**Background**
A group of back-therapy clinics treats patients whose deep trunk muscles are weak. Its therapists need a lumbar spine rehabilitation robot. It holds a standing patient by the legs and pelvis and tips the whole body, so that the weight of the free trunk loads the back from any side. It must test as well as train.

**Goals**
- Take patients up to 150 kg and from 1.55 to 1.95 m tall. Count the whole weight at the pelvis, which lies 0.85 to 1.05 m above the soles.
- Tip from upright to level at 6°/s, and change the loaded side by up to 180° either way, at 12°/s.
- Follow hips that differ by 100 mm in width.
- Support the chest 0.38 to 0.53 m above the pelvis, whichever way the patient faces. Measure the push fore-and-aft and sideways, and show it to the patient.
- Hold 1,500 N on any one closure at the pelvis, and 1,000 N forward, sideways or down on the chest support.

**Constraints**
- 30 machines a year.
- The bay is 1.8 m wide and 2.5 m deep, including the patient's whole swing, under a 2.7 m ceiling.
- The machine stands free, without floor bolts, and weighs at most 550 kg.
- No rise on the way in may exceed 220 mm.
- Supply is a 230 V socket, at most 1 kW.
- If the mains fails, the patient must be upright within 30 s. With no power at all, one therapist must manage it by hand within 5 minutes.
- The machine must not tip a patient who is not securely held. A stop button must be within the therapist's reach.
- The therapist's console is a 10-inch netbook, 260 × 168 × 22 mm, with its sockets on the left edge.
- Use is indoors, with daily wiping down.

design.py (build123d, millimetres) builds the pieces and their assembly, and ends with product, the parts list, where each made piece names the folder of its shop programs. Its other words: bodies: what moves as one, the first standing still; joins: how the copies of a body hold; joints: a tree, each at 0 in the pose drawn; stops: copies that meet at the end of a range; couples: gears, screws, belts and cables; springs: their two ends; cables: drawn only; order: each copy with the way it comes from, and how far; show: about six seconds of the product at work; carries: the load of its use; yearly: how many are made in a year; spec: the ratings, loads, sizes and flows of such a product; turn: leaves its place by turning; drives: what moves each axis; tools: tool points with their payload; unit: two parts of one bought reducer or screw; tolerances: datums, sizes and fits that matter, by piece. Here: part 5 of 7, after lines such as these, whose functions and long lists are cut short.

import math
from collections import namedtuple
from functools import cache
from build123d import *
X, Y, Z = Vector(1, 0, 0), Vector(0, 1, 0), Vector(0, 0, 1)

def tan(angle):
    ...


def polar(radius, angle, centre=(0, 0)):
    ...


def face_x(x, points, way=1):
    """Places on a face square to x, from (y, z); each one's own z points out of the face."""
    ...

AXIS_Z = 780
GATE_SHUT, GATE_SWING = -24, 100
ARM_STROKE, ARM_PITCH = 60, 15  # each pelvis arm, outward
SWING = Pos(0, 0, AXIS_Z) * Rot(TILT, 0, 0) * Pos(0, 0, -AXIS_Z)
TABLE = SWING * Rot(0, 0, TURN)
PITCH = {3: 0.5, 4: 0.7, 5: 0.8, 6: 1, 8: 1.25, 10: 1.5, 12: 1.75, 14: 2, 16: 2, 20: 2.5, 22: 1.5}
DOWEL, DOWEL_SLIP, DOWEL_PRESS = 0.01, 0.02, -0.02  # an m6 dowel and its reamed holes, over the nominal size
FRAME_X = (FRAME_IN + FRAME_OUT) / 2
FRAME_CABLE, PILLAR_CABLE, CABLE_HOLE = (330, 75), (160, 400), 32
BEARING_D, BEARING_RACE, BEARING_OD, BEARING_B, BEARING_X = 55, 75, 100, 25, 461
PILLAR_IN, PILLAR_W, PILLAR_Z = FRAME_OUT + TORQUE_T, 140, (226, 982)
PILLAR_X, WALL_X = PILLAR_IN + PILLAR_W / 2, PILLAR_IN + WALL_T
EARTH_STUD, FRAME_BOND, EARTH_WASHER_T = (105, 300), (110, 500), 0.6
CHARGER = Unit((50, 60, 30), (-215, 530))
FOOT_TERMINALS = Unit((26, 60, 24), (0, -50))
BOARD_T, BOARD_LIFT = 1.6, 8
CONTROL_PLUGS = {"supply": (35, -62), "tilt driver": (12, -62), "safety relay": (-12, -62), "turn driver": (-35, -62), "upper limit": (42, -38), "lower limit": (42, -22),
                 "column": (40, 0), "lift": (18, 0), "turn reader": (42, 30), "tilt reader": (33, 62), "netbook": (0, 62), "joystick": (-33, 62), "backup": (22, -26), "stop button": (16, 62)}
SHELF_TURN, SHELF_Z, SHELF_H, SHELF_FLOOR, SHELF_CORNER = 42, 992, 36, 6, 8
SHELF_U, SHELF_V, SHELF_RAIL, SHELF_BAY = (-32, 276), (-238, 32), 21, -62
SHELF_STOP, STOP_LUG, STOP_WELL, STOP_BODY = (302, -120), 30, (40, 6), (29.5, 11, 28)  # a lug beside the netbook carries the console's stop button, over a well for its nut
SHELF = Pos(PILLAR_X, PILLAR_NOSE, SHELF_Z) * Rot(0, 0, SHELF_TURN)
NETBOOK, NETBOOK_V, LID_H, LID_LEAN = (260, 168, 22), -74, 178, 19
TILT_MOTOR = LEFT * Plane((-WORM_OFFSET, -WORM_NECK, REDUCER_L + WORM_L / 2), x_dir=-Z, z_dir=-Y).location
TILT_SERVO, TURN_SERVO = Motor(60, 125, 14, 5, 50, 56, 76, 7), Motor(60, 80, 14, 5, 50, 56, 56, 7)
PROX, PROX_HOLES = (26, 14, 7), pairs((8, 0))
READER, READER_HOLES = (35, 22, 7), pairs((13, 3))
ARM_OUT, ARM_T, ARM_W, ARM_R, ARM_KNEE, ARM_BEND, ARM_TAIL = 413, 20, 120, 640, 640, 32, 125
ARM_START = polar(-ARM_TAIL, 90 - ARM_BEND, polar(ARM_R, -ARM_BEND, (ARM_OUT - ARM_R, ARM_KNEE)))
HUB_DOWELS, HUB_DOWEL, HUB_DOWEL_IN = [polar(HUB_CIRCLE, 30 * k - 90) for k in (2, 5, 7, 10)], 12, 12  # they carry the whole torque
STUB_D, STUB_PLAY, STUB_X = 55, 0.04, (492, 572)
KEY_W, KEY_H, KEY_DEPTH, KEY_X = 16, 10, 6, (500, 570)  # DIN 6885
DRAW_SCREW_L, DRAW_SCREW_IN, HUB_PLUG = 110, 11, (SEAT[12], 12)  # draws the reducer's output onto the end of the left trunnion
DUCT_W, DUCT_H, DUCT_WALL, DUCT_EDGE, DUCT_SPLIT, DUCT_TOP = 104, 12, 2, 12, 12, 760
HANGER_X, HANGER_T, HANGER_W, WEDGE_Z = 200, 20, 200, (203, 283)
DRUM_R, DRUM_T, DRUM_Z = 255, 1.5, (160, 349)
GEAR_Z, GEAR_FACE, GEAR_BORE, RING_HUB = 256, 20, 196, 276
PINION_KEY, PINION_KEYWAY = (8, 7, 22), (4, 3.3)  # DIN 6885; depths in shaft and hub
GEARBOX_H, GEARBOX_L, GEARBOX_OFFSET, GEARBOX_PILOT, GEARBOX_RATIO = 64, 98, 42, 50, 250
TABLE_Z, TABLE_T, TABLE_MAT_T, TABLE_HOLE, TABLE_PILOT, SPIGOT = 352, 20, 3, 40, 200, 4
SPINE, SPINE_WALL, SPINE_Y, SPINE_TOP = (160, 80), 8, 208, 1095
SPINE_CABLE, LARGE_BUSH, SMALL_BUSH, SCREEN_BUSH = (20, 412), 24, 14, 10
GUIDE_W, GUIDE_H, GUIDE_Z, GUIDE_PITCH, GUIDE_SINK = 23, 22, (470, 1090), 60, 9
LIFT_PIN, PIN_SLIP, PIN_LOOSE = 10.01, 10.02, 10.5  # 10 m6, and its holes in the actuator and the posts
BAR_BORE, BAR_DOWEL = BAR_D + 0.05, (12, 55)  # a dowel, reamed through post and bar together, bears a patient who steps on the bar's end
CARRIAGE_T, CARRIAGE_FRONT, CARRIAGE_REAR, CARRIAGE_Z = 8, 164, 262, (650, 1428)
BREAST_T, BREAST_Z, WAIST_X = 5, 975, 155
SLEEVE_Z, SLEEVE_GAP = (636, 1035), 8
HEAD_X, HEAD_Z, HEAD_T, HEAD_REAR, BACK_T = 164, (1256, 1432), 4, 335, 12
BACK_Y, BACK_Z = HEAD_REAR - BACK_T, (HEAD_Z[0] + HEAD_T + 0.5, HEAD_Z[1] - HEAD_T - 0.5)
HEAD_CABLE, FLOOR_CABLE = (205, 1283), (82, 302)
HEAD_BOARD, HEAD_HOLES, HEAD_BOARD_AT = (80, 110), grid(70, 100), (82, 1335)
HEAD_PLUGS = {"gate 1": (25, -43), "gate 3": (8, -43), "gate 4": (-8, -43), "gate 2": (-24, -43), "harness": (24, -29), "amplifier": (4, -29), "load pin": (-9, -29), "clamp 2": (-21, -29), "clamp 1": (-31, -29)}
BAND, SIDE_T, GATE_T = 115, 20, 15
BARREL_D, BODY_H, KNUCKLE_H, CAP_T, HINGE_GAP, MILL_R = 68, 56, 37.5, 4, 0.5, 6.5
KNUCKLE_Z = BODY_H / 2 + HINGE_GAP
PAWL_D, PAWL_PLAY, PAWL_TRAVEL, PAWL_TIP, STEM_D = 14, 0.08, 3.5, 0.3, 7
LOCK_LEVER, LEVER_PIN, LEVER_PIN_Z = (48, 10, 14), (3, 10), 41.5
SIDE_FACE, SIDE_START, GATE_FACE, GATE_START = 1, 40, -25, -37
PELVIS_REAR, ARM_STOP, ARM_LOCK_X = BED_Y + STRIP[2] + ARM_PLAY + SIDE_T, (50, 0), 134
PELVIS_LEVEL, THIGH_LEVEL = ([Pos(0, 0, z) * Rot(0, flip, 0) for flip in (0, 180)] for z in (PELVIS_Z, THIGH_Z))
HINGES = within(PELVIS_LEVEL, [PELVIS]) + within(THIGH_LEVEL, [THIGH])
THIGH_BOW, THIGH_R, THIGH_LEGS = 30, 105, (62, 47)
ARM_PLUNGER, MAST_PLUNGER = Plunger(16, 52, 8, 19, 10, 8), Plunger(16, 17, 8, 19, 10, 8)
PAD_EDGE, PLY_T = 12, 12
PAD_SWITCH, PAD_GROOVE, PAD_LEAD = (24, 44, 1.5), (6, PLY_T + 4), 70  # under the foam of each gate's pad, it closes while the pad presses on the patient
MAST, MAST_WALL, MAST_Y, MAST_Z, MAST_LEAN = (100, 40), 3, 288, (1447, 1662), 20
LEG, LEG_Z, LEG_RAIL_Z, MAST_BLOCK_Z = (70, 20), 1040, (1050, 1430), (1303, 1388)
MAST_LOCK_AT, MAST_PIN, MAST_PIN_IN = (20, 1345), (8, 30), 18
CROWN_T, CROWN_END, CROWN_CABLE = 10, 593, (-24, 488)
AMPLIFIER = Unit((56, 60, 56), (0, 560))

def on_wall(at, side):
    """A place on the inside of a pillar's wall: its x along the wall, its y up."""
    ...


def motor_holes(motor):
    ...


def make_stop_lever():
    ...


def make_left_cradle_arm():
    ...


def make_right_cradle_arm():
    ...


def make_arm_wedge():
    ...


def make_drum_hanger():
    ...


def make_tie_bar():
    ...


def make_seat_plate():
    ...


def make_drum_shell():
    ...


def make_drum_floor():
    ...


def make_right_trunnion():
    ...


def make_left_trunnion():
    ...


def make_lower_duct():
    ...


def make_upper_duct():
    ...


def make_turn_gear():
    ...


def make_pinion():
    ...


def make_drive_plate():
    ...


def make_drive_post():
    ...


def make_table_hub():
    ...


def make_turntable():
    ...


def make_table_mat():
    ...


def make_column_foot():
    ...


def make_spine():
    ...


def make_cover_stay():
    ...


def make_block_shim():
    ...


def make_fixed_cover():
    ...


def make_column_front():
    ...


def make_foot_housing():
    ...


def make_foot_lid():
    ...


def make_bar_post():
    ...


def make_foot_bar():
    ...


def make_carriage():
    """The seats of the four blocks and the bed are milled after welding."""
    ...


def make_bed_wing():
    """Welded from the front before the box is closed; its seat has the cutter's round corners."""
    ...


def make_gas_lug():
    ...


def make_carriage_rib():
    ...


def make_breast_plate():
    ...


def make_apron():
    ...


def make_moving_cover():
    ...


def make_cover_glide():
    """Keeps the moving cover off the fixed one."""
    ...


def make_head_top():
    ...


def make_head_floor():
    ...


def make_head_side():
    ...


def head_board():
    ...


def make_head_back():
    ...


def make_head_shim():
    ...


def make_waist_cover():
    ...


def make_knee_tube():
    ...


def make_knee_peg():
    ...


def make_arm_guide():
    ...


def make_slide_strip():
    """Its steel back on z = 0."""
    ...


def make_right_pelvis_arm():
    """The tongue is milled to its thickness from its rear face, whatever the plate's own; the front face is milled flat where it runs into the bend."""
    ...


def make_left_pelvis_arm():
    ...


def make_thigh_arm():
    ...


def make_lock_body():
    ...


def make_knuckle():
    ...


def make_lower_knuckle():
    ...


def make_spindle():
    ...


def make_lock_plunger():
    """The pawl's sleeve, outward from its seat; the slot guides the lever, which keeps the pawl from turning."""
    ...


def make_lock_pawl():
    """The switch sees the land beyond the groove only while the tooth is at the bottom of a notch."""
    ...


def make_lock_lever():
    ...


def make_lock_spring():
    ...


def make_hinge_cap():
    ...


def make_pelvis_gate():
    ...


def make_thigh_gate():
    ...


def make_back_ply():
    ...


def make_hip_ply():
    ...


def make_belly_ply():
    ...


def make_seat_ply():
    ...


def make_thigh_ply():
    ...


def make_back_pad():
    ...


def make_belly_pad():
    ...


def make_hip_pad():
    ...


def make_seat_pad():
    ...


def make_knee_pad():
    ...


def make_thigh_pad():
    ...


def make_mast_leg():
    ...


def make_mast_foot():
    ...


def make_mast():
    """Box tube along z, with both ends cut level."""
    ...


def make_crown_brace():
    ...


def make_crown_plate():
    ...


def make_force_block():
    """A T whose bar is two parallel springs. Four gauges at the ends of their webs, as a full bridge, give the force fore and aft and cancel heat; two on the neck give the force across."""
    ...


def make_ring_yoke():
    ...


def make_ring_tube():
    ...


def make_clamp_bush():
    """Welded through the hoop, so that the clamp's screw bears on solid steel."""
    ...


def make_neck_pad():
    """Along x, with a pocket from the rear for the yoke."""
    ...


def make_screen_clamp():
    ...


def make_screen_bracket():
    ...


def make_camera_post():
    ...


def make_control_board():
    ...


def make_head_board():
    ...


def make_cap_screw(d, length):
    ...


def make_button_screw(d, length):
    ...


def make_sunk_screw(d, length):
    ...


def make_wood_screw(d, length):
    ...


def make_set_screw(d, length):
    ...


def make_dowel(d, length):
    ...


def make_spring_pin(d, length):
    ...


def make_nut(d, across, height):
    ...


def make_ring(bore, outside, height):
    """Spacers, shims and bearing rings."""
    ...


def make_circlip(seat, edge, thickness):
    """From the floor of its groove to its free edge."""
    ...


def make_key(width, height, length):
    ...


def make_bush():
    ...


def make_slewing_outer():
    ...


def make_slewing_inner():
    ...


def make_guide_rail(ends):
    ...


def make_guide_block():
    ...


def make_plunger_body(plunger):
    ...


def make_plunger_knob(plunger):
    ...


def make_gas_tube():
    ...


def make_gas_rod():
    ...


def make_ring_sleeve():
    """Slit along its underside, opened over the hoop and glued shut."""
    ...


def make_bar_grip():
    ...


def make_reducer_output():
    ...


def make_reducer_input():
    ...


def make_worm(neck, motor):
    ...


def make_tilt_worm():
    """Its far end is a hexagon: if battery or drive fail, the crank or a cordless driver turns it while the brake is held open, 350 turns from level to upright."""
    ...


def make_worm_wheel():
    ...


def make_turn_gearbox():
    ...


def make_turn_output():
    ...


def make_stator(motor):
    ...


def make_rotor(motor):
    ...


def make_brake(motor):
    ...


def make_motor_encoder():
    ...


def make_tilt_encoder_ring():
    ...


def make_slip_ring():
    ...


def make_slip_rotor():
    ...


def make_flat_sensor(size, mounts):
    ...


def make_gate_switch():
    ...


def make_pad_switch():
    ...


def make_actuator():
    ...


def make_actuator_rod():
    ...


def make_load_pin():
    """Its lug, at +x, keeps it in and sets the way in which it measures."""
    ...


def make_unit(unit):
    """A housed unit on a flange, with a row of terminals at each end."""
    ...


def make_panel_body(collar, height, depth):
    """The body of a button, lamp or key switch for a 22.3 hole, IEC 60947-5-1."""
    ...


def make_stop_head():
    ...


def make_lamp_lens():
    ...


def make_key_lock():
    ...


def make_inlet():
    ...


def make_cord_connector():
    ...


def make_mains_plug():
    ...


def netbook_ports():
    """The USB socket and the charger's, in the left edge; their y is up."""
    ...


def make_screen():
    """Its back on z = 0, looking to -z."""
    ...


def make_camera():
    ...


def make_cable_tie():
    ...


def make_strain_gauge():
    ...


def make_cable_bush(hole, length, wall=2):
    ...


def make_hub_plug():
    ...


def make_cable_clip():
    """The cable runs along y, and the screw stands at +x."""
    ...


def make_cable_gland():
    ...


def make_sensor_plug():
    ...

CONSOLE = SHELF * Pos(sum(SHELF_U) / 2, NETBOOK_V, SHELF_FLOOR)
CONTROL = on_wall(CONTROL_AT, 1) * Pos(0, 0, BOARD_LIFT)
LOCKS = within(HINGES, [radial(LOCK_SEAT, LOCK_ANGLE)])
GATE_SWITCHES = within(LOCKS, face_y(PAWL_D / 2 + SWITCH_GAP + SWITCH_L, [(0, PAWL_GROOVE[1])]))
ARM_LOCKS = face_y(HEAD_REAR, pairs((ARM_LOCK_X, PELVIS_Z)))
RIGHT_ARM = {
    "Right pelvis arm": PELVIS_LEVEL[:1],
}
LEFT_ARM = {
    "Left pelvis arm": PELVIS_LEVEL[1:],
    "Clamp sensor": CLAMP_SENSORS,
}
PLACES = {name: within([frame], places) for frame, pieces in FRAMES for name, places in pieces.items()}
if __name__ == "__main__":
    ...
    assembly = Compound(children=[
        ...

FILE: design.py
        PLACES["Netbook supply"][0] * make_unit(CHARGER),  # Netbook supply-1
        *[place * make_button_screw(4, 8) for place in PLACES["Switchgear screw"]],  # Switchgear screw
        *[place * make_button_screw(5, 16) for place in PLACES["Earth screw"]],  # Earth screw
        *[place * make_ring(5.3, 10, EARTH_WASHER_T) for place in PLACES["Earth washer"]],  # Earth washer
        *[place * make_nut(5, 8, 4.7) for place in PLACES["Earth nut"]],  # Earth nut
        PLACES["Bond screw"][0] * make_cap_screw(5, 14),  # Bond screw-1
        *[place * make_ring(3.2, 6, BOARD_LIFT) for place in PLACES["Control spacer"]],  # Control spacer
        PLACES["Control board"][0] * make_control_board(),  # Control board-1
        *[place * make_cap_screw(3, 14) for place in PLACES["Control screw"]],  # Control screw
        *[place * make_panel_body(*STOP_BODY) for place in PLACES["Stop button"]],  # Stop button
        *[place * make_stop_head() for place in PLACES["Stop button head"]],  # Stop button head
        PLACES["Lamp"][0] * make_panel_body(29, 7, 42),  # Lamp-1
        PLACES["Lamp lens"][0] * make_lamp_lens(),  # Lamp lens-1
        PLACES["Key switch"][0] * make_panel_body(30, 9, 45),  # Key switch-1
        PLACES["Key lock"][0] * make_key_lock(),  # Key lock-1
        *[place * make_nut(22, 27, 6) for place in PLACES["Panel nut"]],  # Panel nut
        PLACES["Mains inlet"][0] * make_inlet(),  # Mains inlet-1
        *[place * make_sunk_screw(3, 8) for place in PLACES["Inlet screw"]],  # Inlet screw
        PLACES["Cord connector"][0] * make_cord_connector(),  # Cord connector-1
        PLACES["Mains plug"][0] * make_mains_plug(),  # Mains plug-1
        PLACES["Seat plate"][0] * make_seat_plate(),  # Seat plate-1
        *[place * make_drum_hanger() for place in PLACES["Drum hanger"]],  # Drum hanger
        *[place * make_arm_wedge() for place in PLACES["Arm wedge"]],  # Arm wedge
        PLACES["Right cradle arm"][0] * make_right_cradle_arm(),  # Right cradle arm-1
        PLACES["Left cradle arm"][0] * make_left_cradle_arm(),  # Left cradle arm-1
        *[place * make_dowel(10 + DOWEL, 30) for place in PLACES["Hanger dowel"]],  # Hanger dowel
        *[place * make_cap_screw(10, 35) for place in PLACES["Hanger screw"]],  # Hanger screw
        *[place * make_tie_bar() for place in PLACES["Tie bar"]],  # Tie bar
        *[place * make_cap_screw(8, 35) for place in PLACES["Tie screw"]],  # Tie screw
        *[place * make_dowel(HUB_DOWEL + DOWEL, 36) for place in PLACES["Hub dowel"]],  # Hub dowel
        PLACES["Right trunnion"][0] * make_right_trunnion(),  # Right trunnion-1
        PLACES["Left trunnion"][0] * make_left_trunnion(),  # Left trunnion-1
        *[place * make_cap_screw(10, 40) for place in PLACES["Hub screw"]],  # Hub screw
        PLACES["Right bearing inner"][0] * make_ring(BEARING_D, BEARING_RACE, BEARING_B),  # Right bearing inner-1
        PLACES["Left bearing inner"][0] * make_ring(BEARING_D, BEARING_RACE, BEARING_B),  # Left bearing inner-1
        *[place * make_circlip(52, 63.5, 2) for place in PLACES["Shaft circlip"]],  # Shaft circlip
        *[place * make_key(KEY_W, KEY_H, KEY_X[1] - KEY_X[0]) for place in PLACES["Trunnion key"]],  # Trunnion key
        PLACES["Reducer output"][0] * make_reducer_output(),  # Reducer output-1
        PLACES["Draw screw"][0] * make_cap_screw(12, DRAW_SCREW_L),  # Draw screw-1
        PLACES["Hub plug"][0] * make_hub_plug(),  # Hub plug-1
        PLACES["Stop lever"][0] * make_stop_lever(),  # Stop lever-1
        PLACES["Lever screw"][0] * make_set_screw(6, 20),  # Lever screw-1
        PLACES["Tilt encoder ring"][0] * make_tilt_encoder_ring(),  # Tilt encoder ring-1
        PLACES["Lower duct"][0] * make_lower_duct(),  # Lower duct-1
        PLACES["Upper duct"][0] * make_upper_duct(),  # Upper duct-1
        *[place * make_button_screw(4, 20) for place in PLACES["Duct screw"]],  # Duct screw
        PLACES["Drum shell"][0] * make_drum_shell(),  # Drum shell-1
        *[place * make_button_screw(5, 10) for place in PLACES["Rim screw"]],  # Rim screw
        PLACES["Drum floor"][0] * make_drum_floor(),  # Drum floor-1
        *[place * make_button_screw(5, 10) for place in PLACES["Drum floor screw"]],  # Drum floor screw
        PLACES["Slewing outer"][0] * make_slewing_outer(),  # Slewing outer-1
        *[place * make_cap_screw(12, 40) for place in PLACES["Slewing screw"]],  # Slewing screw
        *[place * make_drive_post() for place in PLACES["Drive post"]],  # Drive post
        PLACES["Drive plate"][0] * make_drive_plate(),  # Drive plate-1
        *[place * make_cap_screw(10, 100) for place in PLACES["Drive screw"]],  # Drive screw
        PLACES["Turn gearbox"][0] * make_turn_gearbox(),  # Turn gearbox-1
        *[place * make_sunk_screw(6, 20) for place in PLACES["Turn gearbox screw"]],  # Turn gearbox screw
        PLACES["Turn motor"][0] * make_stator(TURN_SERVO),  # Turn motor-1
        PLACES["Turn brake"][0] * make_brake(TURN_SERVO),  # Turn brake-1
        PLACES["Turn motor encoder"][0] * make_motor_encoder(),  # Turn motor encoder-1
        *[place * make_cap_screw(5, 16) for place in PLACES["Turn motor screw"]],  # Turn motor screw
        PLACES["Turn reader"][0] * make_flat_sensor(READER, READER_HOLES),  # Turn reader-1
        PLACES["Home switch"][0] * make_flat_sensor(PROX, PROX_HOLES),  # Home switch-1
        *[place * make_sunk_screw(3, 12) for place in PLACES["Turn sensor screw"]],  # Turn sensor screw
        PLACES["Slip ring"][0] * make_slip_ring(),  # Slip ring-1
        *[place * make_button_screw(4, 10) for place in PLACES["Slip ring screw"]],  # Slip ring screw
        PLACES["Reducer input"][0] * make_reducer_input(),  # Reducer input-1
        PLACES["Worm wheel"][0] * make_worm_wheel(),  # Worm wheel-1
        PLACES["Tilt rotor"][0] * make_rotor(TILT_SERVO),  # Tilt rotor-1
        PLACES["Tilt worm"][0] * make_tilt_worm(),  # Tilt worm-1
        PLACES["Turn output"][0] * make_turn_output(),  # Turn output-1
        PLACES["Pinion key"][0] * make_key(*PINION_KEY),  # Pinion key-1
        PLACES["Pinion"][0] * make_pinion(),  # Pinion-1
        PLACES["Pinion circlip"][0] * make_circlip(23.9, 30.5, 1.2),  # Pinion circlip-1
        PLACES["Turn rotor"][0] * make_rotor(TURN_SERVO),  # Turn rotor-1
        PLACES["Turn worm"][0] * make_worm(GEARBOX_L, TURN_SERVO),  # Turn worm-1
        PLACES["Slewing inner"][0] * make_slewing_inner(),  # Slewing inner-1
        PLACES["Turn gear"][0] * make_turn_gear(),  # Turn gear-1
        *[place * make_cap_screw(12, 30) for place in PLACES["Gear screw"]],  # Gear screw
        PLACES["Turn encoder ring"][0] * make_ring(GEAR_BORE - 32, GEAR_BORE - 0.1, 8),  # Turn encoder ring-1
        PLACES["Table hub"][0] * make_table_hub(),  # Table hub-1
        PLACES["Turntable"][0] * make_turntable(),  # Turntable-1
        *[place * make_cap_screw(12, 55) for place in PLACES["Table screw"]],  # Table screw
        PLACES["Slip rotor"][0] * make_slip_rotor(),  # Slip rotor-1
        PLACES["Table bush"][0] * make_cable_bush(LARGE_BUSH, TABLE_T - SPIGOT, 2.3),  # Table bush-1
        PLACES["Table mat"][0] * make_table_mat(),  # Table mat-1
        PLACES["Column foot"][0] * make_column_foot(),  # Column foot-1
        PLACES["Spine"][0] * make_spine(),  # Spine-1
        *[place * make_cover_stay() for place in PLACES["Cover stay"]],  # Cover stay
        PLACES["Spine bush"][0] * make_cable_bush(LARGE_BUSH, SPINE_WALL),  # Spine bush-1
        PLACES["Harness clip"][0] * make_cable_clip(),  # Harness clip-1
        PLACES["Clip screw"][0] * make_button_screw(5, 8),  # Clip screw-1
        *[place * make_cap_screw(12, 40) for place in PLACES["Foot screw"]],  # Foot screw
        *[place * make_guide_rail(GUIDE_Z) for place in PLACES["Guide rail"]],  # Guide rail
        *[place * make_cap_screw(6, 20) for place in PLACES["Guide screw"]],  # Guide screw
        *[place * make_bar_post() for place in PLACES["Bar post"]],  # Bar post
        *[place * make_sunk_screw(10, 35) for place in PLACES["Post screw"]],  # Post screw
        PLACES["Actuator"][0] * make_actuator(),  # Actuator-1
        PLACES["Actuator pin"][0] * make_dowel(LIFT_PIN, 120),  # Actuator pin-1
        *[place * make_set_screw(5, 20) for place in PLACES["Pin screw"]],  # Pin screw
        PLACES["Foot terminals"][0] * make_unit(FOOT_TERMINALS),  # Foot terminals-1
        *[place * make_button_screw(4, 8) for place in PLACES["Terminal screw"]],  # Terminal screw
        PLACES["Column front"][0] * make_column_front(),  # Column front-1
        PLACES["Fixed cover"][0] * make_fixed_cover(),  # Fixed cover-1
        PLACES["Foot housing"][0] * make_foot_housing(),  # Foot housing-1
        *[place * make_button_screw(4, 8) for place in PLACES["Column screw"]],  # Column screw
        *[place * make_foot_bar() for place in PLACES["Foot bar"]],  # Foot bar
        *[place * make_bar_grip() for place in PLACES["Bar grip"]],  # Bar grip
        *[place * make_dowel(BAR_DOWEL[0] + DOWEL, BAR_DOWEL[1]) for place in PLACES["Bar dowel"]],  # Bar dowel
        PLACES["Foot lid"][0] * make_foot_lid(),  # Foot lid-1
        *[place * make_sunk_screw(3, 10) for place in PLACES["Lid screw"]],  # Lid screw
        PLACES["Carriage"][0] * make_carriage(),  # Carriage-1
        *[place * make_carriage_rib() for place in PLACES["Carriage rib"]],  # Carriage rib
        *[place * make_bed_wing() for place in PLACES["Bed wing"]],  # Bed wing
        PLACES["Gas lug"][0] * make_gas_lug(),  # Gas lug-1
        *[place * make_block_shim() for place in PLACES["Block shim"]],  # Block shim
        *[place * make_guide_block() for place in PLACES["Guide block"]],  # Guide block
        *[place * make_button_screw(8, 16) for place in PLACES["Block screw"]],  # Block screw
        PLACES["Breast plate"][0] * make_breast_plate(),  # Breast plate-1
        PLACES["Apron"][0] * make_apron(),  # Apron-1
        *[place * make_button_screw(3, 8) for place in PLACES["Apron screw"]],  # Apron screw
        PLACES["Head floor"][0] * make_head_floor(),  # Head floor-1
        *[place * make_head_side() for place in PLACES["Head side"]],  # Head side
        PLACES["Head top"][0] * make_head_top(),  # Head top-1
        PLACES["Waist cover"][0] * make_waist_cover(),  # Waist cover-1
        PLACES["Knee tube"][0] * make_knee_tube(),  # Knee tube-1
        *[place * make_knee_peg() for place in PLACES["Knee peg"]],  # Knee peg
        PLACES["Harness gland"][0] * make_cable_gland(),  # Harness gland-1
        PLACES["Floor bush"][0] * make_cable_bush(LARGE_BUSH, HEAD_T),  # Floor bush-1
        PLACES["Actuator rod"][0] * make_actuator_rod(),  # Actuator rod-1
        PLACES["Load pin"][0] * make_load_pin(),  # Load pin-1
        PLACES["Load pin screw"][0] * make_button_screw(5, 10),  # Load pin screw-1
        *[place * make_ring(4.3, 8, SLEEVE_GAP) for place in PLACES["Cover spacer"]],  # Cover spacer
        PLACES["Moving cover"][0] * make_moving_cover(),  # Moving cover-1
        *[place * make_button_screw(4, 16) for place in PLACES["Moving cover screw"]],  # Moving cover screw
        *[place * make_cover_glide() for place in PLACES["Cover glide"]],  # Cover glide
        *[place * make_button_screw(3, 5) for place in PLACES["Glide screw"]],  # Glide screw
        *[place * make_guide_block() for place in PLACES["Mast block"]],  # Mast block
        *[place * make_cap_screw(6, 20) for place in PLACES["Mast block screw"]],  # Mast block screw
        PLACES["Gas spring rod"][0] * make_gas_rod(),  # Gas spring rod-1
        PLACES["Gas spring nut"][0] * make_nut(6, 10, 5.2),  # Gas spring nut-1
        *[place * make_slide_strip() for place in PLACES["Bed strip"]],  # Bed strip
        *[place * make_arm_guide() for place in PLACES["Arm guide"]],  # Arm guide
        *[place * make_slide_strip() for place in PLACES["Rear strip"]],  # Rear strip
        *[place * make_slide_strip() for place in PLACES["Edge strip"]],  # Edge strip
        *[place * make_cap_screw(8, 40) for place in PLACES["Arm guide screw"]],  # Arm guide screw
        PLACES["Back ply"][0] * make_back_ply(),  # Back ply-1
        *[place * make_seat_ply() for place in PLACES["Seat ply"]],  # Seat ply
        *[place * make_wood_screw(4, 16) for place in PLACES["Breast screw"]],  # Breast screw
        PLACES["Back pad"][0] * make_back_pad(),  # Back pad-1
        PLACES["Seat pad"][0] * make_seat_pad(),  # Seat pad-1
        PLACES["Knee pad"][0] * make_knee_pad(),  # Knee pad-1
        PLACES["Right pelvis arm"][0] * make_right_pelvis_arm(),  # Right pelvis arm-1
        PLACES["Left pelvis arm"][0] * make_left_pelvis_arm(),  # Left pelvis arm-1
        *[place * make_thigh_arm() for place in PLACES["Thigh arm"]],  # Thigh arm
        *[place * make_sunk_screw(8, 30) for place in PLACES["Arm screw"]],  # Arm screw
        *[place * make_hip_ply() for place in PLACES["Hip ply"]],  # Hip ply
        *[place * make_wood_screw(4, 30) for place in PLACES["Hip screw"]],  # Hip screw
        *[place * make_hip_pad() for place in PLACES["Hip pad"]],  # Hip pad
        *[place * make_cap_screw(6, 8) for place in PLACES["Arm stop"]],  # Arm stop
        *[place * make_sensor_plug() for place in PLACES["Clamp sensor"]],  # Clamp sensor
        *[place * make_lock_body() for place in PLACES["Lock body"]],  # Lock body
        *[place * make_cap_screw(8, 25) for place in PLACES["Lock screw"]],  # Lock screw
        *[place * make_bush() for place in PLACES["Hinge bush"]],  # Hinge bush
        *[place * make_dowel(6, 24) for place in PLACES["Swing pin"]],  # Swing pin
        *[place * make_set_screw(10, 10) for place in PLACES["Grease plug"]],  # Grease plug
        *[place * make_gate_switch() for place in PLACES["Gate switch"]],  # Gate switch
        *[place * make_nut(8, 13, 4) for place in PLACES["Switch nut"]],  # Switch nut
        *[place * make_lock_plunger() for place in PLACES["Lock plunger"]],  # Lock plunger
        *[place * make_set_screw(4, 16) for place in PLACES["Plunger screw"]],  # Plunger screw
        *[place * make_lock_spring() for place in PLACES["Lock spring"]],  # Lock spring
        PLACES["Head back"][0] * make_head_back(),  # Head back-1
        *[place * make_head_shim() for place in PLACES["Head shim"]],  # Head shim
        *[place * make_button_screw(4, 16) for place in PLACES["Head screw"]],  # Head screw
        *[place * make_ring(3.2, 6, BOARD_LIFT) for place in PLACES["Head spacer"]],  # Head spacer
        PLACES["Head board"][0] * make_head_board(),  # Head board-1
        *[place * make_cap_screw(3, 16) for place in PLACES["Head board screw"]],  # Head board screw
        PLACES["Mast plunger"][0] * make_plunger_body(MAST_PLUNGER),  # Mast plunger-1
        *[place * make_plunger_body(ARM_PLUNGER) for place in PLACES["Arm plunger"]],  # Arm plunger
        *[place * make_spindle() for place in PLACES["Spindle"]],  # Spindle
        *[place * make_knuckle() for place in PLACES["Knuckle"]],  # Knuckle
        *[place * make_lower_knuckle() for place in PLACES["Lower knuckle"]],  # Lower knuckle
        *[place * make_dowel(8, 55) for place in PLACES["Cross pin"]],  # Cross pin
        *[place * make_hinge_cap() for place in PLACES["Hinge cap"]],  # Hinge cap
        *[place * make_sunk_screw(6, 16) for place in PLACES["Cap screw"]],  # Cap screw
        *[place * make_cap_screw(5, 30) for place in PLACES["Gate screw"]],  # Gate screw
        *[place * make_cap_screw(6, 20) for place in PLACES["Lug screw"]],  # Lug screw
        *[place * make_pelvis_gate() for place in PLACES["Pelvis gate"]],  # Pelvis gate
        *[place * make_belly_ply() for place in PLACES["Belly ply"]],  # Belly ply
        *[place * make_wood_screw(4, 25) for place in PLACES["Belly screw"]],  # Belly screw
        *[place * make_pad_switch() for place in PLACES["Belly switch"]],  # Belly switch
        *[place * make_belly_pad() for place in PLACES["Belly pad"]],  # Belly pad
        *[place * make_thigh_gate() for place in PLACES["Thigh gate"]],  # Thigh gate
        *[place * make_thigh_ply() for place in PLACES["Thigh ply"]],  # Thigh ply
        *[place * make_wood_screw(4, 25) for place in PLACES["Thigh screw"]],  # Thigh screw
        *[place * make_pad_switch() for place in PLACES["Thigh switch"]],  # Thigh switch
        *[place * make_thigh_pad() for place in PLACES["Thigh pad"]],  # Thigh pad
        *[place * make_lock_lever() for place in PLACES["Lock lever"]],  # Lock lever
        *[place * make_lock_pawl() for place in PLACES["Lock pawl"]],  # Lock pawl
        *[place * make_spring_pin(*LEVER_PIN) for place in PLACES["Lever pin"]],  # Lever pin
        PLACES["Mast knob"][0] * make_plunger_knob(MAST_PLUNGER),  # Mast knob-1
        *[place * make_plunger_knob(ARM_PLUNGER) for place in PLACES["Arm knob"]],  # Arm knob
        PLACES["Mast leg"][0] * make_mast_leg(),  # Mast leg-1
        PLACES["Mast foot"][0] * make_mast_foot(),  # Mast foot-1
        PLACES["Mast"][0] * make_mast(),  # Mast-1
        PLACES["Crown plate"][0] * make_crown_plate(),  # Crown plate-1
        *[place * make_crown_brace() for place in PLACES["Crown brace"]],  # Crown brace
        PLACES["Crown bush"][0] * make_cable_bush(SMALL_BUSH, CROWN_T),  # Crown bush-1
        PLACES["Mast bush"][0] * make_cable_bush(SMALL_BUSH, MAST_WALL),  # Mast bush-1
        PLACES["Foot bush"][0] * make_cable_bush(SCREEN_BUSH, MAST_Z[0] - HEAD_Z[1]),  # Foot bush-1
        PLACES["Mast rail"][0] * make_guide_rail(LEG_RAIL_Z),  # Mast rail-1
        *[place * make_cap_screw(6, 25) for place in PLACES["Mast rail screw"]],  # Mast rail screw
        PLACES["Gas spring tube"][0] * make_gas_tube(),  # Gas spring tube-1
        PLACES["Mast stop"][0] * make_spring_pin(*MAST_PIN),  # Mast stop-1
        PLACES["Force block"][0] * make_force_block(),  # Force block-1
        *[place * make_dowel(10 + DOWEL, 30) for place in PLACES["Force dowel"]],  # Force dowel
        *[place * make_strain_gauge() for place in PLACES["Strain gauge"]],  # Strain gauge
        *[place * make_cap_screw(10, 55) for place in PLACES["Force screw"]],  # Force screw
        PLACES["Ring tube"][0] * make_ring_tube(),  # Ring tube-1
        PLACES["Ring yoke"][0] * make_ring_yoke(),  # Ring yoke-1
        *[place * make_clamp_bush() for place in PLACES["Clamp bush"]],  # Clamp bush
        *[place * make_ring_sleeve() for place in PLACES["Ring sleeve"]],  # Ring sleeve
        *[place * make_cap_screw(10, 65) for place in PLACES["Ring screw"]],  # Ring screw
        PLACES["Neck pad"][0] * make_neck_pad(),  # Neck pad-1
        PLACES["Screen clamp"][0] * make_screen_clamp(),  # Screen clamp-1
        PLACES["Screen bracket"][0] * make_screen_bracket(),  # Screen bracket-1
        PLACES["Bracket bush"][0] * make_cable_bush(SCREEN_BUSH, 11),  # Bracket bush-1
        *[place * make_button_screw(6, 55) for place in PLACES["Clamp screw"]],  # Clamp screw
        PLACES["Screen"][0] * make_screen(),  # Screen-1
        *[place * make_button_screw(4, 12) for place in PLACES["Screen screw"]],  # Screen screw
        PLACES["Camera post"][0] * make_camera_post(),  # Camera post-1
        *[place * make_cap_screw(5, 20) for place in PLACES["Camera post screw"]],  # Camera post screw
        PLACES["Cable tie"][0] * make_cable_tie(),  # Cable tie-1
        PLACES["Camera"][0] * make_camera(),  # Camera-1
        PLACES["Amplifier"][0] * make_unit(AMPLIFIER),  # Amplifier-1
        *[place * make_button_screw(4, 10) for place in PLACES["Amplifier screw"]],  # Amplifier screw
    ])


# ================================================================ the product
STEEL, S355, RUBBER, ACETAL, PLYWOOD, FOAM = "mild steel S235", "structural steel S355", "rubber", "acetal (POM)", "plywood", "foam"
SHEET, PLATE, EXTRUDED = "aluminium 5052-H32", "aluminium 6061-T6", "aluminium 6063-T6"
SILVER, BLACK, ANODISED, YELLOW = "#a4a5a9 paint", "black paint", "aluminium", "#f5c400 paint"

LOCATING_BEARING = "spherical roller bearing 22211, 55 x 100 x 25, greased"
SLEWING = "bolted crossed roller bearing 210 x 380 x 40, static 281 kN"
REDUCER = "shaft-mounted cycloidal reducer 50:1, 1400 N m, 3500 N m peak, hollow output 55 with a draw thread M12, sealed"
WORM_BOX = "worm gearbox type VF 44, 28:1, 39 N m, hub 64 long with bore 18, input 14, sealed, with a second worm end"
TURN_BOX = "right-angle gearbox 250:1, 120 N m, output 25, sealed"
CIRCLIP_25 = "shaft circlip DIN 471 25 x 1.2, groove 23.9 x 1.3"
TILT_SERVO_NAME = "servo motor 48 V 600 W, frame 60, 1.9 N m, with encoder and a 2 N m spring brake with hand release"
TURN_SERVO_NAME = "servo motor 48 V 200 W, 0.64 N m, with 1 N m spring brake and encoder"
ACTUATOR = "electric linear actuator 24 V, 6000 N, 5 mm/s, stroke 300, self-locking, with end switches and pulse feedback"
PROFILE_RAIL = "profile rail and carriage 25, flanged, 620 long, 26.5 kN"
MAST_RAIL = "profile rail and carriage 25, flanged, 380 long, 26.5 kN"
GAS_SPRING = "damped gas spring 8 / 18, stroke 300, 220 N, studs M6"
SLIDE_STRIP = "steel-backed PTFE slide strip 1.5 x 20 x 120, dry, friction 0.08"
LONG_PLUNGER = "index plunger M16x1.5, body 52 long, pin 10, travel 8, no rest position"
KNOB_PLUNGER = "index plunger M16x1.5, body 17 long, pin 10, travel 8, no rest position"
SLIP_RING = "capsule slip ring 36 x 90, 2 ways of 10 A and 10 of 2 A"
FLAT_SWITCH = "flat inductive proximity switch 24 V, 3 mm"
PAD_CONTACT = "self-adhesive membrane seat switch 24 x 44 x 1.5, 24 V 50 mA, normally open, closes at 20 N"
READ_HEAD = "read head for a magnetic absolute encoder ring, 5 V"
BOARD_SPACER = "aluminium round spacer M3 x 8, plain, outside 6"
EMERGENCY_STOP = "one-piece mushroom stop switch for a 22 mm hole, 28 deep, latching, 2 NC, 24 V"
SIGNAL_LAMP = "green LED lamp for a 22 mm hole, 24 V"
KEY_SELECTOR = "one-piece keylock switch for a 22 mm hole, spring return, 2 NO, 24 V"
PULL_KNOB = "pull knob for a 22 mm hole with spring return and Bowden cable"


def xyz(vector):
    return [round(v, 4) for v in vector]


def spot(place, *point):
    return xyz((place * Pos(*point)).position)


def heading(place, way=Z):
    return xyz((place * Pos(way)).position - place.position)


def made(folder, material, finish):
    return {"folder": folder, "material": material, "finish": finish}


def bought(name, material, finish, grams, **more):
    return {"bought": name, "material": material, "finish": finish, "grams": grams, **more}


def threads(places, d, depth, male=False, pitch=None):
    return [{"male": male, "d": d, "pitch": pitch or PITCH[d], "from": spot(p, 0, 0, 0), "to": spot(p, 0, 0, -depth)} for p in places]


PANEL_THREAD = threads([Location()], 22, 16, male=True)


def each(*names):
    return [f"{name}-{n + 1}" for name in names for n in range(len(PLACES[name]))]


def share(k, parts, *names):
    """The copies that belong to side or hinge k of so many."""
    return [copy for name in names for copy in each(name)[k * len(PLACES[name]) // parts:(k + 1) * len(PLACES[name]) // parts]]


def place_of(copy):
    name, number = copy.rsplit("-", 1)
    return PLACES[name][int(number) - 1]


def joined(how, name, *others):
    """Each copy of name, joined to the copy of each other piece that stands on its side or hinge."""
    copies = each(name)
    return [[copy, each(other)[n * len(PLACES[other]) // len(copies)], how] for n, copy in enumerate(copies) for other in others]


def put(copies, way, travel, frame=Location()):
    return [{"put": [copies] if isinstance(copies, str) else copies, "from": heading(frame, way), "travel": travel}]


def fit(copies, travel, way=Z):
    """Each copy comes along an axis of its own; those that come the same way share a step."""
    steps = {}
    for copy in copies:
        steps.setdefault(tuple(heading(place_of(copy), way)), []).append(copy)
    return [{"put": group, "from": list(direction), "travel": travel} for direction, group in steps.items()]


def thread_in(copies, travel, side, way=Z):
    """As fit, where a piece has to be brought in from the side first."""
    return [{"put": step["put"], "path": [xyz(Vector(step["from"]) * travel), xyz(side)]} for step in fit(copies, travel, way)]


def by_way(copy, *moves, frame=Location()):
    return [{"put": [copy], "path": [heading(frame, move) for move in moves]}]


def first(*copies):
    return [{"put": list(copies)}]


def group(name, steps, way, travel, frame=Location()):
    return [{"group": name, "steps": steps}] + put(f"@{name}", way, travel, frame)


def frame_steps(k, side):
    out = X * (1 - 2 * k)
    mine = lambda *names: share(k, 2, *names)
    return (first(*mine("Inner cheek")) + put(mine("Frame rim", "Window rim", "Torque boss"), out, 80) + put(mine("Frame sole"), out, 80) + put(mine("Rail boss", "Bearing housing"), out, 80)
            + put(mine("Outer cheek"), out, 30) + fit(mine("Trim screw"), 20) + put(mine("Floor pad"), -Z, 20)
            + put(each(f"{side} bearing outer", f"{side} bearing inner"), out, 80) + put(mine("Bore circlip"), out, 60))


def cover_steps(k, side):
    out = X * (1 - 2 * k)
    return first(f"{side} shell-1") + put(f"{side} rim-1", Y, 100) + put(share(k, 2, "Pillar floor"), -Z, 30) + put(share(k, 2, "Cover lug"), -out, 30)


def hanger_steps(k, arm):
    mine = lambda *names: share(k, 2, *names)
    steps = first(*mine("Drum hanger")) + fit(mine("Arm wedge"), 60, X) + fit([arm], 60, X) + fit(mine("Hanger dowel", "Hub dowel"), 30)
    return group(f"hanger {k + 1}", steps, -Z, 30, SWING)


def guide_steps(k):
    mine = lambda *names: share(k, 2, *names)
    return group(f"guide {k + 1}", first(*mine("Arm guide")) + thread_in(mine("Edge strip"), 30, heading(TABLE, -40 * Y)) + fit(mine("Rear strip"), 30), Y, 90, TABLE)


def arm_steps(k, arm):
    hinge, lock, mine = TABLE * HINGES[k], TABLE * LOCKS[k], lambda *names: share(k, 4, *names)
    pair, (upper, lower) = lambda *names: share(k % 2, 2, *names), mine("Hinge bush")
    pawl = (first(*mine("Lock plunger")) + fit(mine("Lock spring"), 50, -Z) + fit(mine("Lock pawl"), 70, -Z) + fit(mine("Lock lever"), 30) + fit(mine("Lever pin"), 20)
            + fit(mine("Gate switch"), 20) + fit(mine("Switch nut"), 30))
    steps = (first(*mine("Lock body")) + fit([lower] + mine("Swing pin"), 30) + put(mine("Spindle"), Z, 120, hinge) + fit([upper], 70) + group(f"lock {k + 1}", pawl, Z, 40, lock)
             + fit(mine("Plunger screw"), 30) + put(mine("Knuckle"), Z, 50, hinge) + put(mine("Lower knuckle"), -Z, 50, hinge)
             + fit(mine("Cross pin"), 70) + fit(mine("Hinge cap"), 20) + fit(mine("Cap screw", "Grease plug"), 30) + put(arm, Y, 70, hinge) + fit(mine("Lock screw"), 40))
    if k < 2:
        steps += fit(pair("Hip ply"), 30) + fit(pair("Hip screw"), 30) + fit(pair("Hip pad"), 30)
        gate = first(*pair("Pelvis gate")) + fit(pair("Belly ply"), 30) + fit(pair("Belly screw", "Belly switch"), 30) + fit(pair("Belly pad"), 30)
    else:
        gate = first(*pair("Thigh gate")) + fit(pair("Thigh ply"), 30) + fit(pair("Thigh screw", "Thigh switch"), 30) + put(pair("Thigh pad"), Vector(polar(1, 90 - THIGH_BOW)), 40, hinge)
    steps += group(f"gate {k + 1}", gate, -Y, 100, hinge) + fit(mine("Gate screw", "Lug screw"), 40)
    return group(f"arm {k + 1}", steps, X * (1 - 2 * (k % 2)), 250, TABLE) + fit(pair("Arm stop" if k < 2 else "Arm screw"), 70)


CRADLE_ARMS, TRUNNIONS = each("Right cradle arm", "Left cradle arm"), each("Right trunnion", "Left trunnion")
TURN_DRIVE_STEPS = (
    first("Drive plate-1") + put(each("Turn gearbox", "Turn output", "Turn worm"), -Z, 80, SWING) + fit(each("Turn gearbox screw"), 30)
    + fit(each("Turn motor", "Turn rotor", "Turn brake", "Turn motor encoder"), 50) + fit(each("Turn motor screw"), 30)
    + fit(each("Pinion key"), 20) + fit(each("Pinion"), 40) + fit(each("Pinion circlip"), 20)
    + fit(each("Turn reader", "Home switch", "Drive post"), 20) + fit(each("Slip ring", "Slip rotor"), 30) + fit(each("Turn sensor screw", "Slip ring screw"), 20))
CRADLE_STEPS = (
    first("Seat plate-1") + [step for k, arm in enumerate(CRADLE_ARMS) for step in hanger_steps(k, arm)] + fit(each("Hanger screw"), 50)
    + put(each("Slewing outer", "Slewing inner"), -Z, 180, SWING) + fit(each("Slewing screw"), 60)
    + fit(each("Turn gear"), 140, -Z) + fit(each("Gear screw"), 50) + fit(each("Turn encoder ring"), 110, -Z)
    + group("turn drive", TURN_DRIVE_STEPS, -Z, 230, SWING) + fit(each("Drive screw"), 110)
    + put(each("Tie bar"), -Z, 40, SWING) + fit(each("Tie screw"), 50) + fit(TRUNNIONS, 40) + fit(each("Hub screw"), 60)
    + fit(each("Drum shell"), 220) + fit(each("Rim screw"), 20)
    + fit(each("Lower duct"), 60, X) + fit(each("Upper duct"), 60, X) + fit(each("Duct screw"), 30) + fit(each("Drum floor"), 20, -Z) + fit(each("Drum floor screw"), 20))
STEP_STEPS = first("Step deck-1") + put(each("Step skirt", "Step well", "Step leg"), -Z, 30) + put(each("Step side"), -Z, 30) + put(each("Step glide"), -Z, 40)

COLUMN_STEPS = first("Column foot-1") + fit(each("Spine", "Cover stay"), 30) + fit(each("Spine bush"), 15) + put("Harness clip-1", Z, 90, TABLE) + fit(each("Clip screw"), 90) + fit(each("Bar post"), 30) + fit(each("Post screw"), 50)
CARRIAGE_STEPS = (
    first("Carriage-1") + fit(each("Carriage rib"), 110, -Y) + fit(each("Head floor"), 120, Y) + fit(each("Bed wing", "Gas lug"), 90, Y) + fit(each("Head side"), 30) + fit(each("Head top"), 30)
    + fit(each("Breast plate"), 30, -Y) + fit(each("Waist cover"), 180, Y) + fit(each("Knee tube"), 30, -Y) + fit(each("Knee peg"), 30)
    + fit(each("Floor bush"), 15) + by_way("Harness gland-1", -105 * X, -120 * Z, 200 * Y, frame=TABLE)
    + fit(each("Block shim"), 20, -X) + fit(each("Guide block"), 40, -X) + fit(each("Block screw"), 30) + fit(each("Apron"), 30, -Y) + fit(each("Apron screw"), 20))
RING_STEPS = (
    first("Ring tube-1") + fit(each("Ring yoke"), 50, Y) + fit(each("Clamp bush"), 50) + [{"put": [sleeve], "in_place": "opened"} for sleeve in each("Ring sleeve")]
    + fit(each("Screen clamp"), 80, -Z) + fit(each("Screen bracket"), 30) + fit(each("Clamp screw", "Bracket bush"), 70)
    + fit(each("Screen"), 30, -Z) + fit(each("Screen screw"), 20))
MAST_STEPS = (
    first("Mast leg-1") + fit(each("Mast foot"), 30) + put("Mast-1", Z, 30, TABLE) + fit(each("Crown plate"), 30) + fit(each("Crown brace"), 60, Y)
    + fit(each("Crown bush", "Mast bush", "Foot bush", "Force dowel"), 30) + fit(each("Mast rail"), 30, X) + fit(each("Mast rail screw"), 40) + fit(each("Gas spring tube", "Gas spring rod"), 30, -Z)
    + fit(each("Force block", "Camera post", "Amplifier"), 30) + fit(each("Force screw", "Camera post screw", "Amplifier screw"), 60)
    + thread_in(each("Strain gauge"), 10, heading(TABLE, 50 * Z)) + fit(each("Cable tie"), 100) + fit(each("Camera"), 30))
ORDER = (
    first(*each("Cross member")) + put("Side rail-1", X, 30) + put("Side rail-2", -X, 30) + put(each("Gusset", "Deck post"), Z, 100) + put(each("Levelling foot"), -Z, 100) + put(each("Foot nut"), Z, 80)
    + fit(each("Crank clip"), 20) + fit(each("Crank clip screw"), 20) + fit(each("Rescue crank"), 30, Y)
    + group("right frame", frame_steps(0, "Right"), X, 100) + fit(share(0, 2, "Rail screw"), 50)
    + group("cradle", CRADLE_STEPS, -X, 130) + group("left frame", frame_steps(1, "Left"), -X, 140) + fit(share(1, 2, "Rail screw"), 50) + fit(each("Shaft circlip"), 100)
    + [step for key in each("Trunnion key") for step in by_way(key, 12 * Z, -80 * X, frame=place_of(key))]
    + fit(each("Sill"), 30, X) + fit(each("Sill screw"), 50) + fit(["Torque plate-1"], 80)
    + group("torque plate", first("Torque plate-2") + fit(each("Reaction pin"), 30), -X, 80) + fit(each("Torque screw"), 50)
    + put("Right wall-1", X, 80) + put("Left wall-1", -X, 80) + fit(each("Wall screw", "Cable sleeve"), 30)
    + fit(each("Reducer", "Reducer output", "Reducer input"), 100) + fit(each("Draw screw"), 200) + fit(each("Hub plug"), 20)
    + group("reaction arm", first("Reaction arm-1") + fit(each("Reaction bush"), 50), -X, 110) + fit(each("Reducer screw", "Reaction circlip"), 70)
    + group("gearmotor", first(*each("Worm gearbox", "Worm wheel", "Tilt worm")) + fit(each("Tilt motor", "Tilt rotor", "Tilt brake", "Tilt motor encoder"), 50)
            + [step for screw, at in zip(each("Tilt motor screw"), motor_holes(TILT_SERVO)) for step in by_way(screw, 20 * Z, 2 * Vector(at), frame=TILT_MOTOR)], -X, 100)
    + fit(each("Worm gearbox screw"), 80)
    + fit(each("Stop block", "Limit bracket", "Tilt reader", "Tilt encoder ring"), 60) + fit(each("Stop screw", "Limit screw", "Tilt sensor screw"), 70) + fit(each("Buffer"), 30)
    + fit(each("Limit switch"), 30) + fit(each("Limit nut"), 30)
    + fit(each("Stop lever"), 60) + fit(each("Lever screw"), 30) + fit(each("Control spacer"), 40) + fit(each("Control board"), 30)
    + fit(each("Transformer", "Motor supply", "Backup unit", "Control supply", "Tilt driver", "Contactor", "Safety relay", "Turn driver", "Lift driver", "Netbook supply"), 100)
    + fit(each("Control screw", "Switchgear screw"), 50) + thread_in(["Earth screw-1"], 110, -600 * Y) + fit(each("Earth washer")[::2], 30) + fit(["Earth nut-1", "Bond screw-1"], 30)
    + fit(each("Lamp", "Lamp lens"), 60) + fit(each("Key switch", "Key lock"), 60) + fit(each("Panel nut")[1:3], 60)
    + group("left cover", cover_steps(1, "Left") + by_way("Rescue tube-1", -50 * Z, 160 * X) + fit(each("Crank switch"), 20) + fit(each("Crank switch nut"), 30)
            + fit(["Stop button-1", "Stop button head-1"], 60) + fit(each("Brake release", "Release knob"), 40) + fit(["Panel nut-1", "Panel nut-5"], 60) + fit(each("Mains inlet", "Rescue plug"), 40)
            + fit(each("Inlet screw") + ["Earth screw-2"], 20) + fit(["Earth washer-2"], 30) + fit(["Earth nut-2"], 30), -X, 160)
    + group("right cover", cover_steps(0, "Right") + by_way("Shelf backing-1", -50 * Z, 70 * Y, -160 * X) + fit(each("Shelf pivot"), 30) + fit(each("Shelf"), 30) + thread_in(each("Shelf screw"), 60, 160 * (Y - X)) + fit(each("Jog switch"), 50)
            + fit(each("USB socket", "Charger bush"), 50) + fit(["Stop button-2", "Stop button head-2"], 60) + fit(["Panel nut-4"], 50) + fit(["Panel nut-6"], 50), X, 160)
    + [step for k in (0, 1) for step in thread_in(share(k, 2, "Cover screw")[:3], 20, 300 * Z) + thread_in(share(k, 2, "Cover screw")[3:], 100, -700 * Y)]
    + group("netbook", first("Netbook-1") + fit(each("USB plug", "Charger plug"), 20), Z, 50) + fit(each("Cord connector", "Mains plug"), 50)
    + [{"group": "step", "steps": STEP_STEPS}] + by_way("@step", 60 * Z, -40 * Y, 120 * Z, -400 * Y) + fit(each("Deck screw"), 30) + put("Step mat-1", Z, 30)
    + fit(each("Table hub"), 40) + fit(each("Turntable"), 40) + fit(each("Table screw", "Table bush"), 70) + fit(each("Table mat"), 30)
    + group("column", COLUMN_STEPS, Z, 50, TABLE) + fit(each("Foot screw", "Foot terminals"), 50) + fit(each("Terminal screw"), 20)
    + fit(each("Guide rail"), 50, X) + fit(each("Guide screw"), 40)
    + fit(each("Column front"), 200) + fit(each("Column screw")[:2], 20) + fit(each("Actuator", "Actuator rod"), 170) + fit(each("Actuator pin"), 130) + fit(each("Pin screw"), 30)
    + group("carriage", CARRIAGE_STEPS, Z, 480, TABLE) + fit(each("Load pin"), 70) + fit(each("Load pin screw"), 20)
    + fit(each("Fixed cover"), 130, Y) + fit(each("Foot housing"), 330, -Y) + fit(each("Column screw")[2:], 20)
    + thread_in(each("Foot bar"), 50, Vector(heading(TABLE, -500 * Y)), X) + [{"put": [grip], "along": bar} for grip, bar in zip(each("Bar grip"), each("Foot bar"))] + fit(each("Bar dowel"), 60)
    + fit(each("Foot lid"), 100, -Y) + fit(each("Lid screw"), 20)
    + fit(each("Back ply", "Seat ply"), 30) + fit(each("Breast screw"), 200) + thread_in(each("Mast block"), 5, heading(TABLE, 200 * Z), -X) + fit(each("Bed strip"), 90)
    + [step for k in (0, 1) for step in guide_steps(k)] + fit(each("Mast block screw", "Arm guide screw"), 90)
    + fit(each("Cover spacer"), 20) + group("moving cover", first("Moving cover-1") + fit(each("Cover glide"), 20) + fit(each("Glide screw"), 20), Y, 130, TABLE) + fit(each("Moving cover screw"), 30)
    + fit(each("Back pad", "Seat pad"), 320) + fit(each("Knee pad"), 210, -X)
    + [step for k, arm in enumerate(each("Right pelvis arm", "Left pelvis arm", "Thigh arm")) for step in arm_steps(k, arm)] + fit(each("Clamp sensor"), 20)
    + group("head back", first("Head back-1") + fit(each("Head spacer"), 20) + fit(each("Head board"), 20) + fit(each("Head board screw"), 30), Y, 50, TABLE) + fit(each("Head shim"), 20, Y) + fit(each("Head screw"), 20)
    + group("mast", MAST_STEPS, Z, 420, TABLE) + fit(each("Mast stop", "Gas spring nut"), 60) + fit(each("Mast plunger", "Mast knob"), 50)
    + [step for k in (0, 1) for step in fit(share(k, 2, "Arm plunger", "Arm knob"), 80)]
    + group("ring", RING_STEPS, Z, 80, TABLE) + fit(each("Ring screw"), 75) + fit(each("Neck pad"), 80, -Y))

JOINS = (
    [[rail, member, "weld"] for rail in each("Side rail") for member in each("Cross member")]
    + joined("weld", "Gusset", "Cross member") + [[gusset, rail, "weld"] for gusset, rail in zip(each("Gusset")[2:], each("Side rail"))] + [[post, "Cross member-1", "weld"] for post in each("Deck post")]
    + [join for name in ("Frame rim", "Window rim", "Frame sole", "Rail boss", "Torque boss", "Bearing housing") for join in joined("weld", name, "Inner cheek", "Outer cheek")]
    + joined("glue", "Floor pad", "Frame sole") + joined("press", "Step glide", "Step leg") + joined("snap", "Crank clip", "Rescue crank")
    + [["Reaction pin-1", "Torque plate-2", "weld"]] + joined("press", "Reaction bush", "Reaction arm")
    + [join for name in ("Step skirt", "Step side", "Step well", "Step leg") for join in joined("weld", name, "Step deck")] + joined("weld", "Step side", "Step skirt") + joined("glue", "Step mat", "Step deck")
    + [[part, f"{side} shell-1", "weld"] for k, side in enumerate(("Right", "Left")) for part in (f"{side} rim-1", f"Pillar floor-{k + 1}")]
    + [[lug, f"{side} rim-1" if n < 3 else f"Pillar floor-{k + 1}", "weld"] for k, side in enumerate(("Right", "Left")) for n, lug in enumerate(share(k, 2, "Cover lug"))]
    + joined("weld", "Shelf backing", "Right rim") + joined("weld", "Rescue tube", "Left rim") + joined("press", "Rescue plug", "Left rim")
    + [["Cable sleeve-1", "Right wall-1", "glue"], ["Cable sleeve-2", "Left wall-1", "glue"], ["Netbook-1", "Shelf-1", "rests"], ["Cord connector-1", "Mains inlet-1", "press"]]
    + joined("press", "USB plug", "Netbook") + joined("press", "Charger plug", "Netbook") + joined("press", "Charger bush", "Right rim")
    + joined("weld", "Drum hanger", "Arm wedge") + joined("press", "Hanger dowel", "Drum hanger") + joined("press", "Right bearing inner", "Right trunnion") + joined("press", "Left bearing inner", "Left trunnion")
    + [[arm, part, how] for k, arm in enumerate(CRADLE_ARMS) for name, how in (("Arm wedge", "weld"), ("Hub dowel", "press")) for part in share(k, 2, name)]
    + [[key, shaft, "press"] for k, shaft in enumerate(TRUNNIONS) for key in share(k, 2, "Trunnion key")] + joined("press", "Hub plug", "Left cradle arm")
    + joined("press", "Table bush", "Turntable", "Slip rotor") + [["Tilt encoder ring-1", "Right trunnion-1", "glue"], ["Pinion key-1", "Turn output-1", "press"]]
    + joined("glue", "Turn encoder ring", "Turn gear") + joined("glue", "Table mat", "Turntable") + joined("weld", "Spine", "Column foot") + joined("weld", "Cover stay", "Column foot") + joined("glue", "Bar grip", "Foot bar") + joined("press", "Bar dowel", "Bar post")
    + [join for name in ("Carriage rib", "Breast plate", "Gas lug", "Head floor", "Head top") for join in joined("weld", name, "Carriage")] + joined("weld", "Head side", "Head floor", "Head top", "Breast plate")
    + joined("weld", "Bed wing", "Carriage", "Head side") + joined("glue", "Bed strip", "Carriage", "Bed wing") + joined("glue", "Rear strip", "Arm guide") + joined("glue", "Edge strip", "Arm guide")
    + joined("weld", "Waist cover", "Head floor", "Breast plate") + joined("weld", "Knee tube", "Breast plate") + joined("weld", "Knee peg", "Knee tube") + joined("press", "Load pin", "Actuator rod")
    + joined("glue", "Back pad", "Back ply") + joined("glue", "Seat ply", "Seat pad") + joined("glue", "Knee pad", "Seat pad") + joined("glue", "Hip pad", "Hip ply") + joined("glue", "Belly pad", "Belly ply") + joined("glue", "Thigh pad", "Thigh gate", "Thigh ply")
    + joined("glue", "Belly switch", "Belly ply") + joined("glue", "Thigh switch", "Thigh ply")
    + joined("press", "Hinge bush", "Lock body") + joined("press", "Swing pin", "Lock body") + joined("press", "Cross pin", "Spindle") + joined("press", "Lever pin", "Lock lever", "Lock pawl")
    + [join for bush, wall in (("Spine", "Spine"), ("Floor", "Head floor"), ("Foot", "Mast foot"), ("Mast", "Mast"), ("Crown", "Crown plate"), ("Bracket", "Screen bracket")) for join in joined("press", f"{bush} bush", wall)]
    + joined("weld", "Mast foot", "Mast leg", "Mast") + joined("weld", "Crown plate", "Mast") + joined("weld", "Crown brace", "Mast", "Crown plate") + joined("press", "Force dowel", "Crown plate")
    + joined("glue", "Strain gauge", "Force block") + joined("press", "Mast stop", "Mast leg")
    + joined("weld", "Ring yoke", "Ring tube") + joined("weld", "Clamp bush", "Ring tube") + joined("glue", "Neck pad", "Ring yoke") + joined("glue", "Ring sleeve", "Ring tube") + joined("tie", "Cable tie", "Camera post"))

GATE_NAMES = ["right pelvis gate", "left pelvis gate", "right thigh gate", "left thigh gate"]
ARM_NAMES = ["right arm", "left arm"]
CARRIERS = ARM_NAMES + ["carriage"] * 2  # of the four hinges


def joint(name, kind, on, moves, place, **more):
    return {"name": name, "type": kind, "on": on, "moves": moves, "at": xyz(place.position), "axis": heading(place), **more}


def gate_joints(k):
    gate = GATE_NAMES[k]
    return [joint(f"{gate} lock", "slide", CARRIERS[k], f"{gate} lock", TABLE * LOCKS[k], range=[0, PAWL_TRAVEL]),
            joint(gate, "hinge", CARRIERS[k], gate, TABLE * HINGES[k], range=[GATE_SHUT, GATE_SWING], after={f"{gate} lock": PAWL_TRAVEL}, holds_by=[f"Lock pawl-{k + 1}", f"Spindle-{k + 1}"])]


def arm_joints(k):
    arm, knob = ARM_NAMES[k], f"Arm knob-{k + 1}"
    return [joint(f"{arm} lock", "slide", "carriage", f"{arm} lock", TABLE * ARM_LOCKS[k], range=[0, ARM_PLUNGER.travel], holds_by=[knob, f"Arm plunger-{k + 1}"]),
            joint(arm, "slide", "carriage", arm, TABLE * PELVIS_LEVEL[k] * face_x(ARM_LOCK_X, [(PELVIS_REAR - SIDE_T / 2, 0)])[0], range=[0, ARM_STROKE], after={f"{arm} lock": ARM_PLUNGER.travel},
                  holds_by=[knob, each(*RIGHT_ARM, *LEFT_ARM)[k]])]


LOW = DRUM_Z[0] + 14  # the cables' height over the drum's floor


def on(body, frame, *points):
    return [(body, (frame * Pos(*point)).position) for point in points]


def fixed(*points):
    return on("base", Location(), *points)


def lead(body, place, across, along, low, high):
    """Straight up from a terminal."""
    return on(body, place, (across, along, low), (across, along, high))


def terminal(unit, pole, end, height=105, side=-1):
    """From a unit on a pillar's wall to the height at which its cable runs."""
    return lead("base", on_wall(unit.at, side), 9 * (pole + (int(unit.size[0] / 12) + 1) % 2 / 2), end * (unit.size[1] / 2 - 10), unit.size[2] - 2, height)


def control_plug(name, height):
    return lead("base", CONTROL, *CONTROL_PLUGS[name], BOARD_T, height)


def head_plug(name, height):
    return lead("carriage", TABLE * head_board() * Pos(0, 0, BOARD_LIFT), *HEAD_PLUGS[name], BOARD_T, height)


def cable(d, corners, finish="black rubber"):
    """Straight runs from corner to corner, with bends of 3.3 diameters' radius."""
    points = [point for _, point in corners]
    ways = [(b - a).normalized() for a, b in zip(points, points[1:])]
    through = [(*corners[0], ways[0])]
    for (body, point), before, after in zip(corners[1:], ways, ways[1:]):
        turn = before.get_angle(after)
        if turn < 9:
            through.append((body, point, (before + after).normalized()))
        else:
            reach = 3.3 * d * tan(turn / 2)
            through += [(body, point - before * reach, before), (body, point + after * reach, after)]
    through.append((*corners[-1], ways[-1]))
    return {"d": d, "finish": finish, "through": [[body, xyz(point), xyz(way)] for body, point, way in through]}


def left(height, *points):
    return fixed(*[(-WALL_X - height, y, z) for y, z in points])


def crossing(k):
    """From the left pillar down the frame's rear leg, along the rear cross member and up into the right pillar."""
    dy, dz = polar(8 * (k < 6), 60 * k)
    (y0, z0), (y1, z1) = PILLAR_CABLE, FRAME_CABLE
    half = [(WALL_X + 30 + 12 * k, y0 + dy, z0 + dz), (FRAME_X + 6 * k - 14, y0 + dy, z0 + dz), (FRAME_X + 6 * k - 14, y1 + dy, z1 + dz)]
    return fixed(*[(-x, y, z) for x, y, z in half], *half[::-1])


def down_the_arm(y, height):
    """Through the right trunnion, where it twists, down the duct and into the drum."""
    middle = (DUCT_H - DUCT_WALL) / 2
    arc = [polar(ARM_R + middle, -a, (ARM_OUT - ARM_R, ARM_KNEE)) for a in range(0, ARM_BEND + 1, 8)]
    end = polar(middle, -ARM_BEND, ARM_START)
    run = [(BEARING_X, AXIS_Z), (ARM_OUT + middle, AXIS_Z), *arc, (end[0] - (end[1] - LOW) * tan(ARM_BEND), LOW), (HANGER_X - 10, LOW)]
    return fixed((WALL_X + height, y, AXIS_Z), (STUB_X[1] + 5, y, AXIS_Z)) + on("cradle", SWING, *[(x, y, z) for x, z in run])


def carried(*points):
    return on("carriage", TABLE, *points)


def gate_lead(k, z):
    """Out of the switch, and down the outside of the arm."""
    x, y, _ = (GATE_SWITCHES[k] * Pos(0, 0, 14)).position
    return on(CARRIERS[k], TABLE * GATE_SWITCHES[k], (0, 0, 0), (0, 0, 14)) + on(CARRIERS[k], TABLE, (x, y, z))


def pad_lead(k, board, under):
    """Out of the pad between the knuckles, over the end of the hinge, where it only twists, and into the gate switch's lead."""
    hinge, level, end = TABLE * HINGES[k], PLY_T + 1, (KNUCKLE_Z + KNUCKLE_H + CAP_T + 4) * (2 * (k % 2) - 1)
    along_gate = [(-60, GATE_FACE + GATE_T + 2, 0)] if k > 1 else []
    return (on(GATE_NAMES[k], hinge * board, (PAD_SWITCH[0] / 2, 0, level), (PAD_LEAD + 2, 0, level)) + on(GATE_NAMES[k], hinge, *along_gate, (-60, 16, 0), (-58, 16, end), (-12, 0, end))
            + on(CARRIERS[k], hinge, (12, 0, end)) + gate_lead(k, under - 11.5)[::-1])


def netbook_lead(port, height, bar, hole):
    """Up from its plug, round the lid and over the shelf's rear bar."""
    u = SHELF_U[0] + SHELF_RAIL - 3
    return (on("base", CONSOLE * netbook_ports()[port], (0, 16, 6), (0, height - SHELF_FLOOR - NETBOOK[2] / 2, 6)) + on("base", SHELF, (u, bar, height), (bar + 120, bar + 10, SHELF_H + 2.5))
            + fixed((*hole, SHELF_Z + SHELF_H + 2.5), (*hole, PILLAR_Z[1])))


def to_head_board(name, z, height):
    """From inside the waist cover up through the head box's floor."""
    x, y = polar(6.5, WAIST_LEADS[name], FLOOR_CABLE)
    plug = HEAD_BOARD_AT[0] + HEAD_PLUGS[name][0], BACK_Y - BOARD_LIFT - height
    return carried((x, y, z), (x, y, HEAD_Z[0] + 8), (*plug, HEAD_Z[0] + 18)) + head_plug(name, height)[::-1]


def up_the_waist(side, y, name, z, height=13):
    """From the left it passes between the carriage and the mast's rail."""
    x, rear = side * (WAIST_X - 15), CARRIAGE_REAR + 6.5
    return carried((x, y, z), (x, rear, z), *[(45, rear, z)] * (side < 0)) + to_head_board(name, z, height)
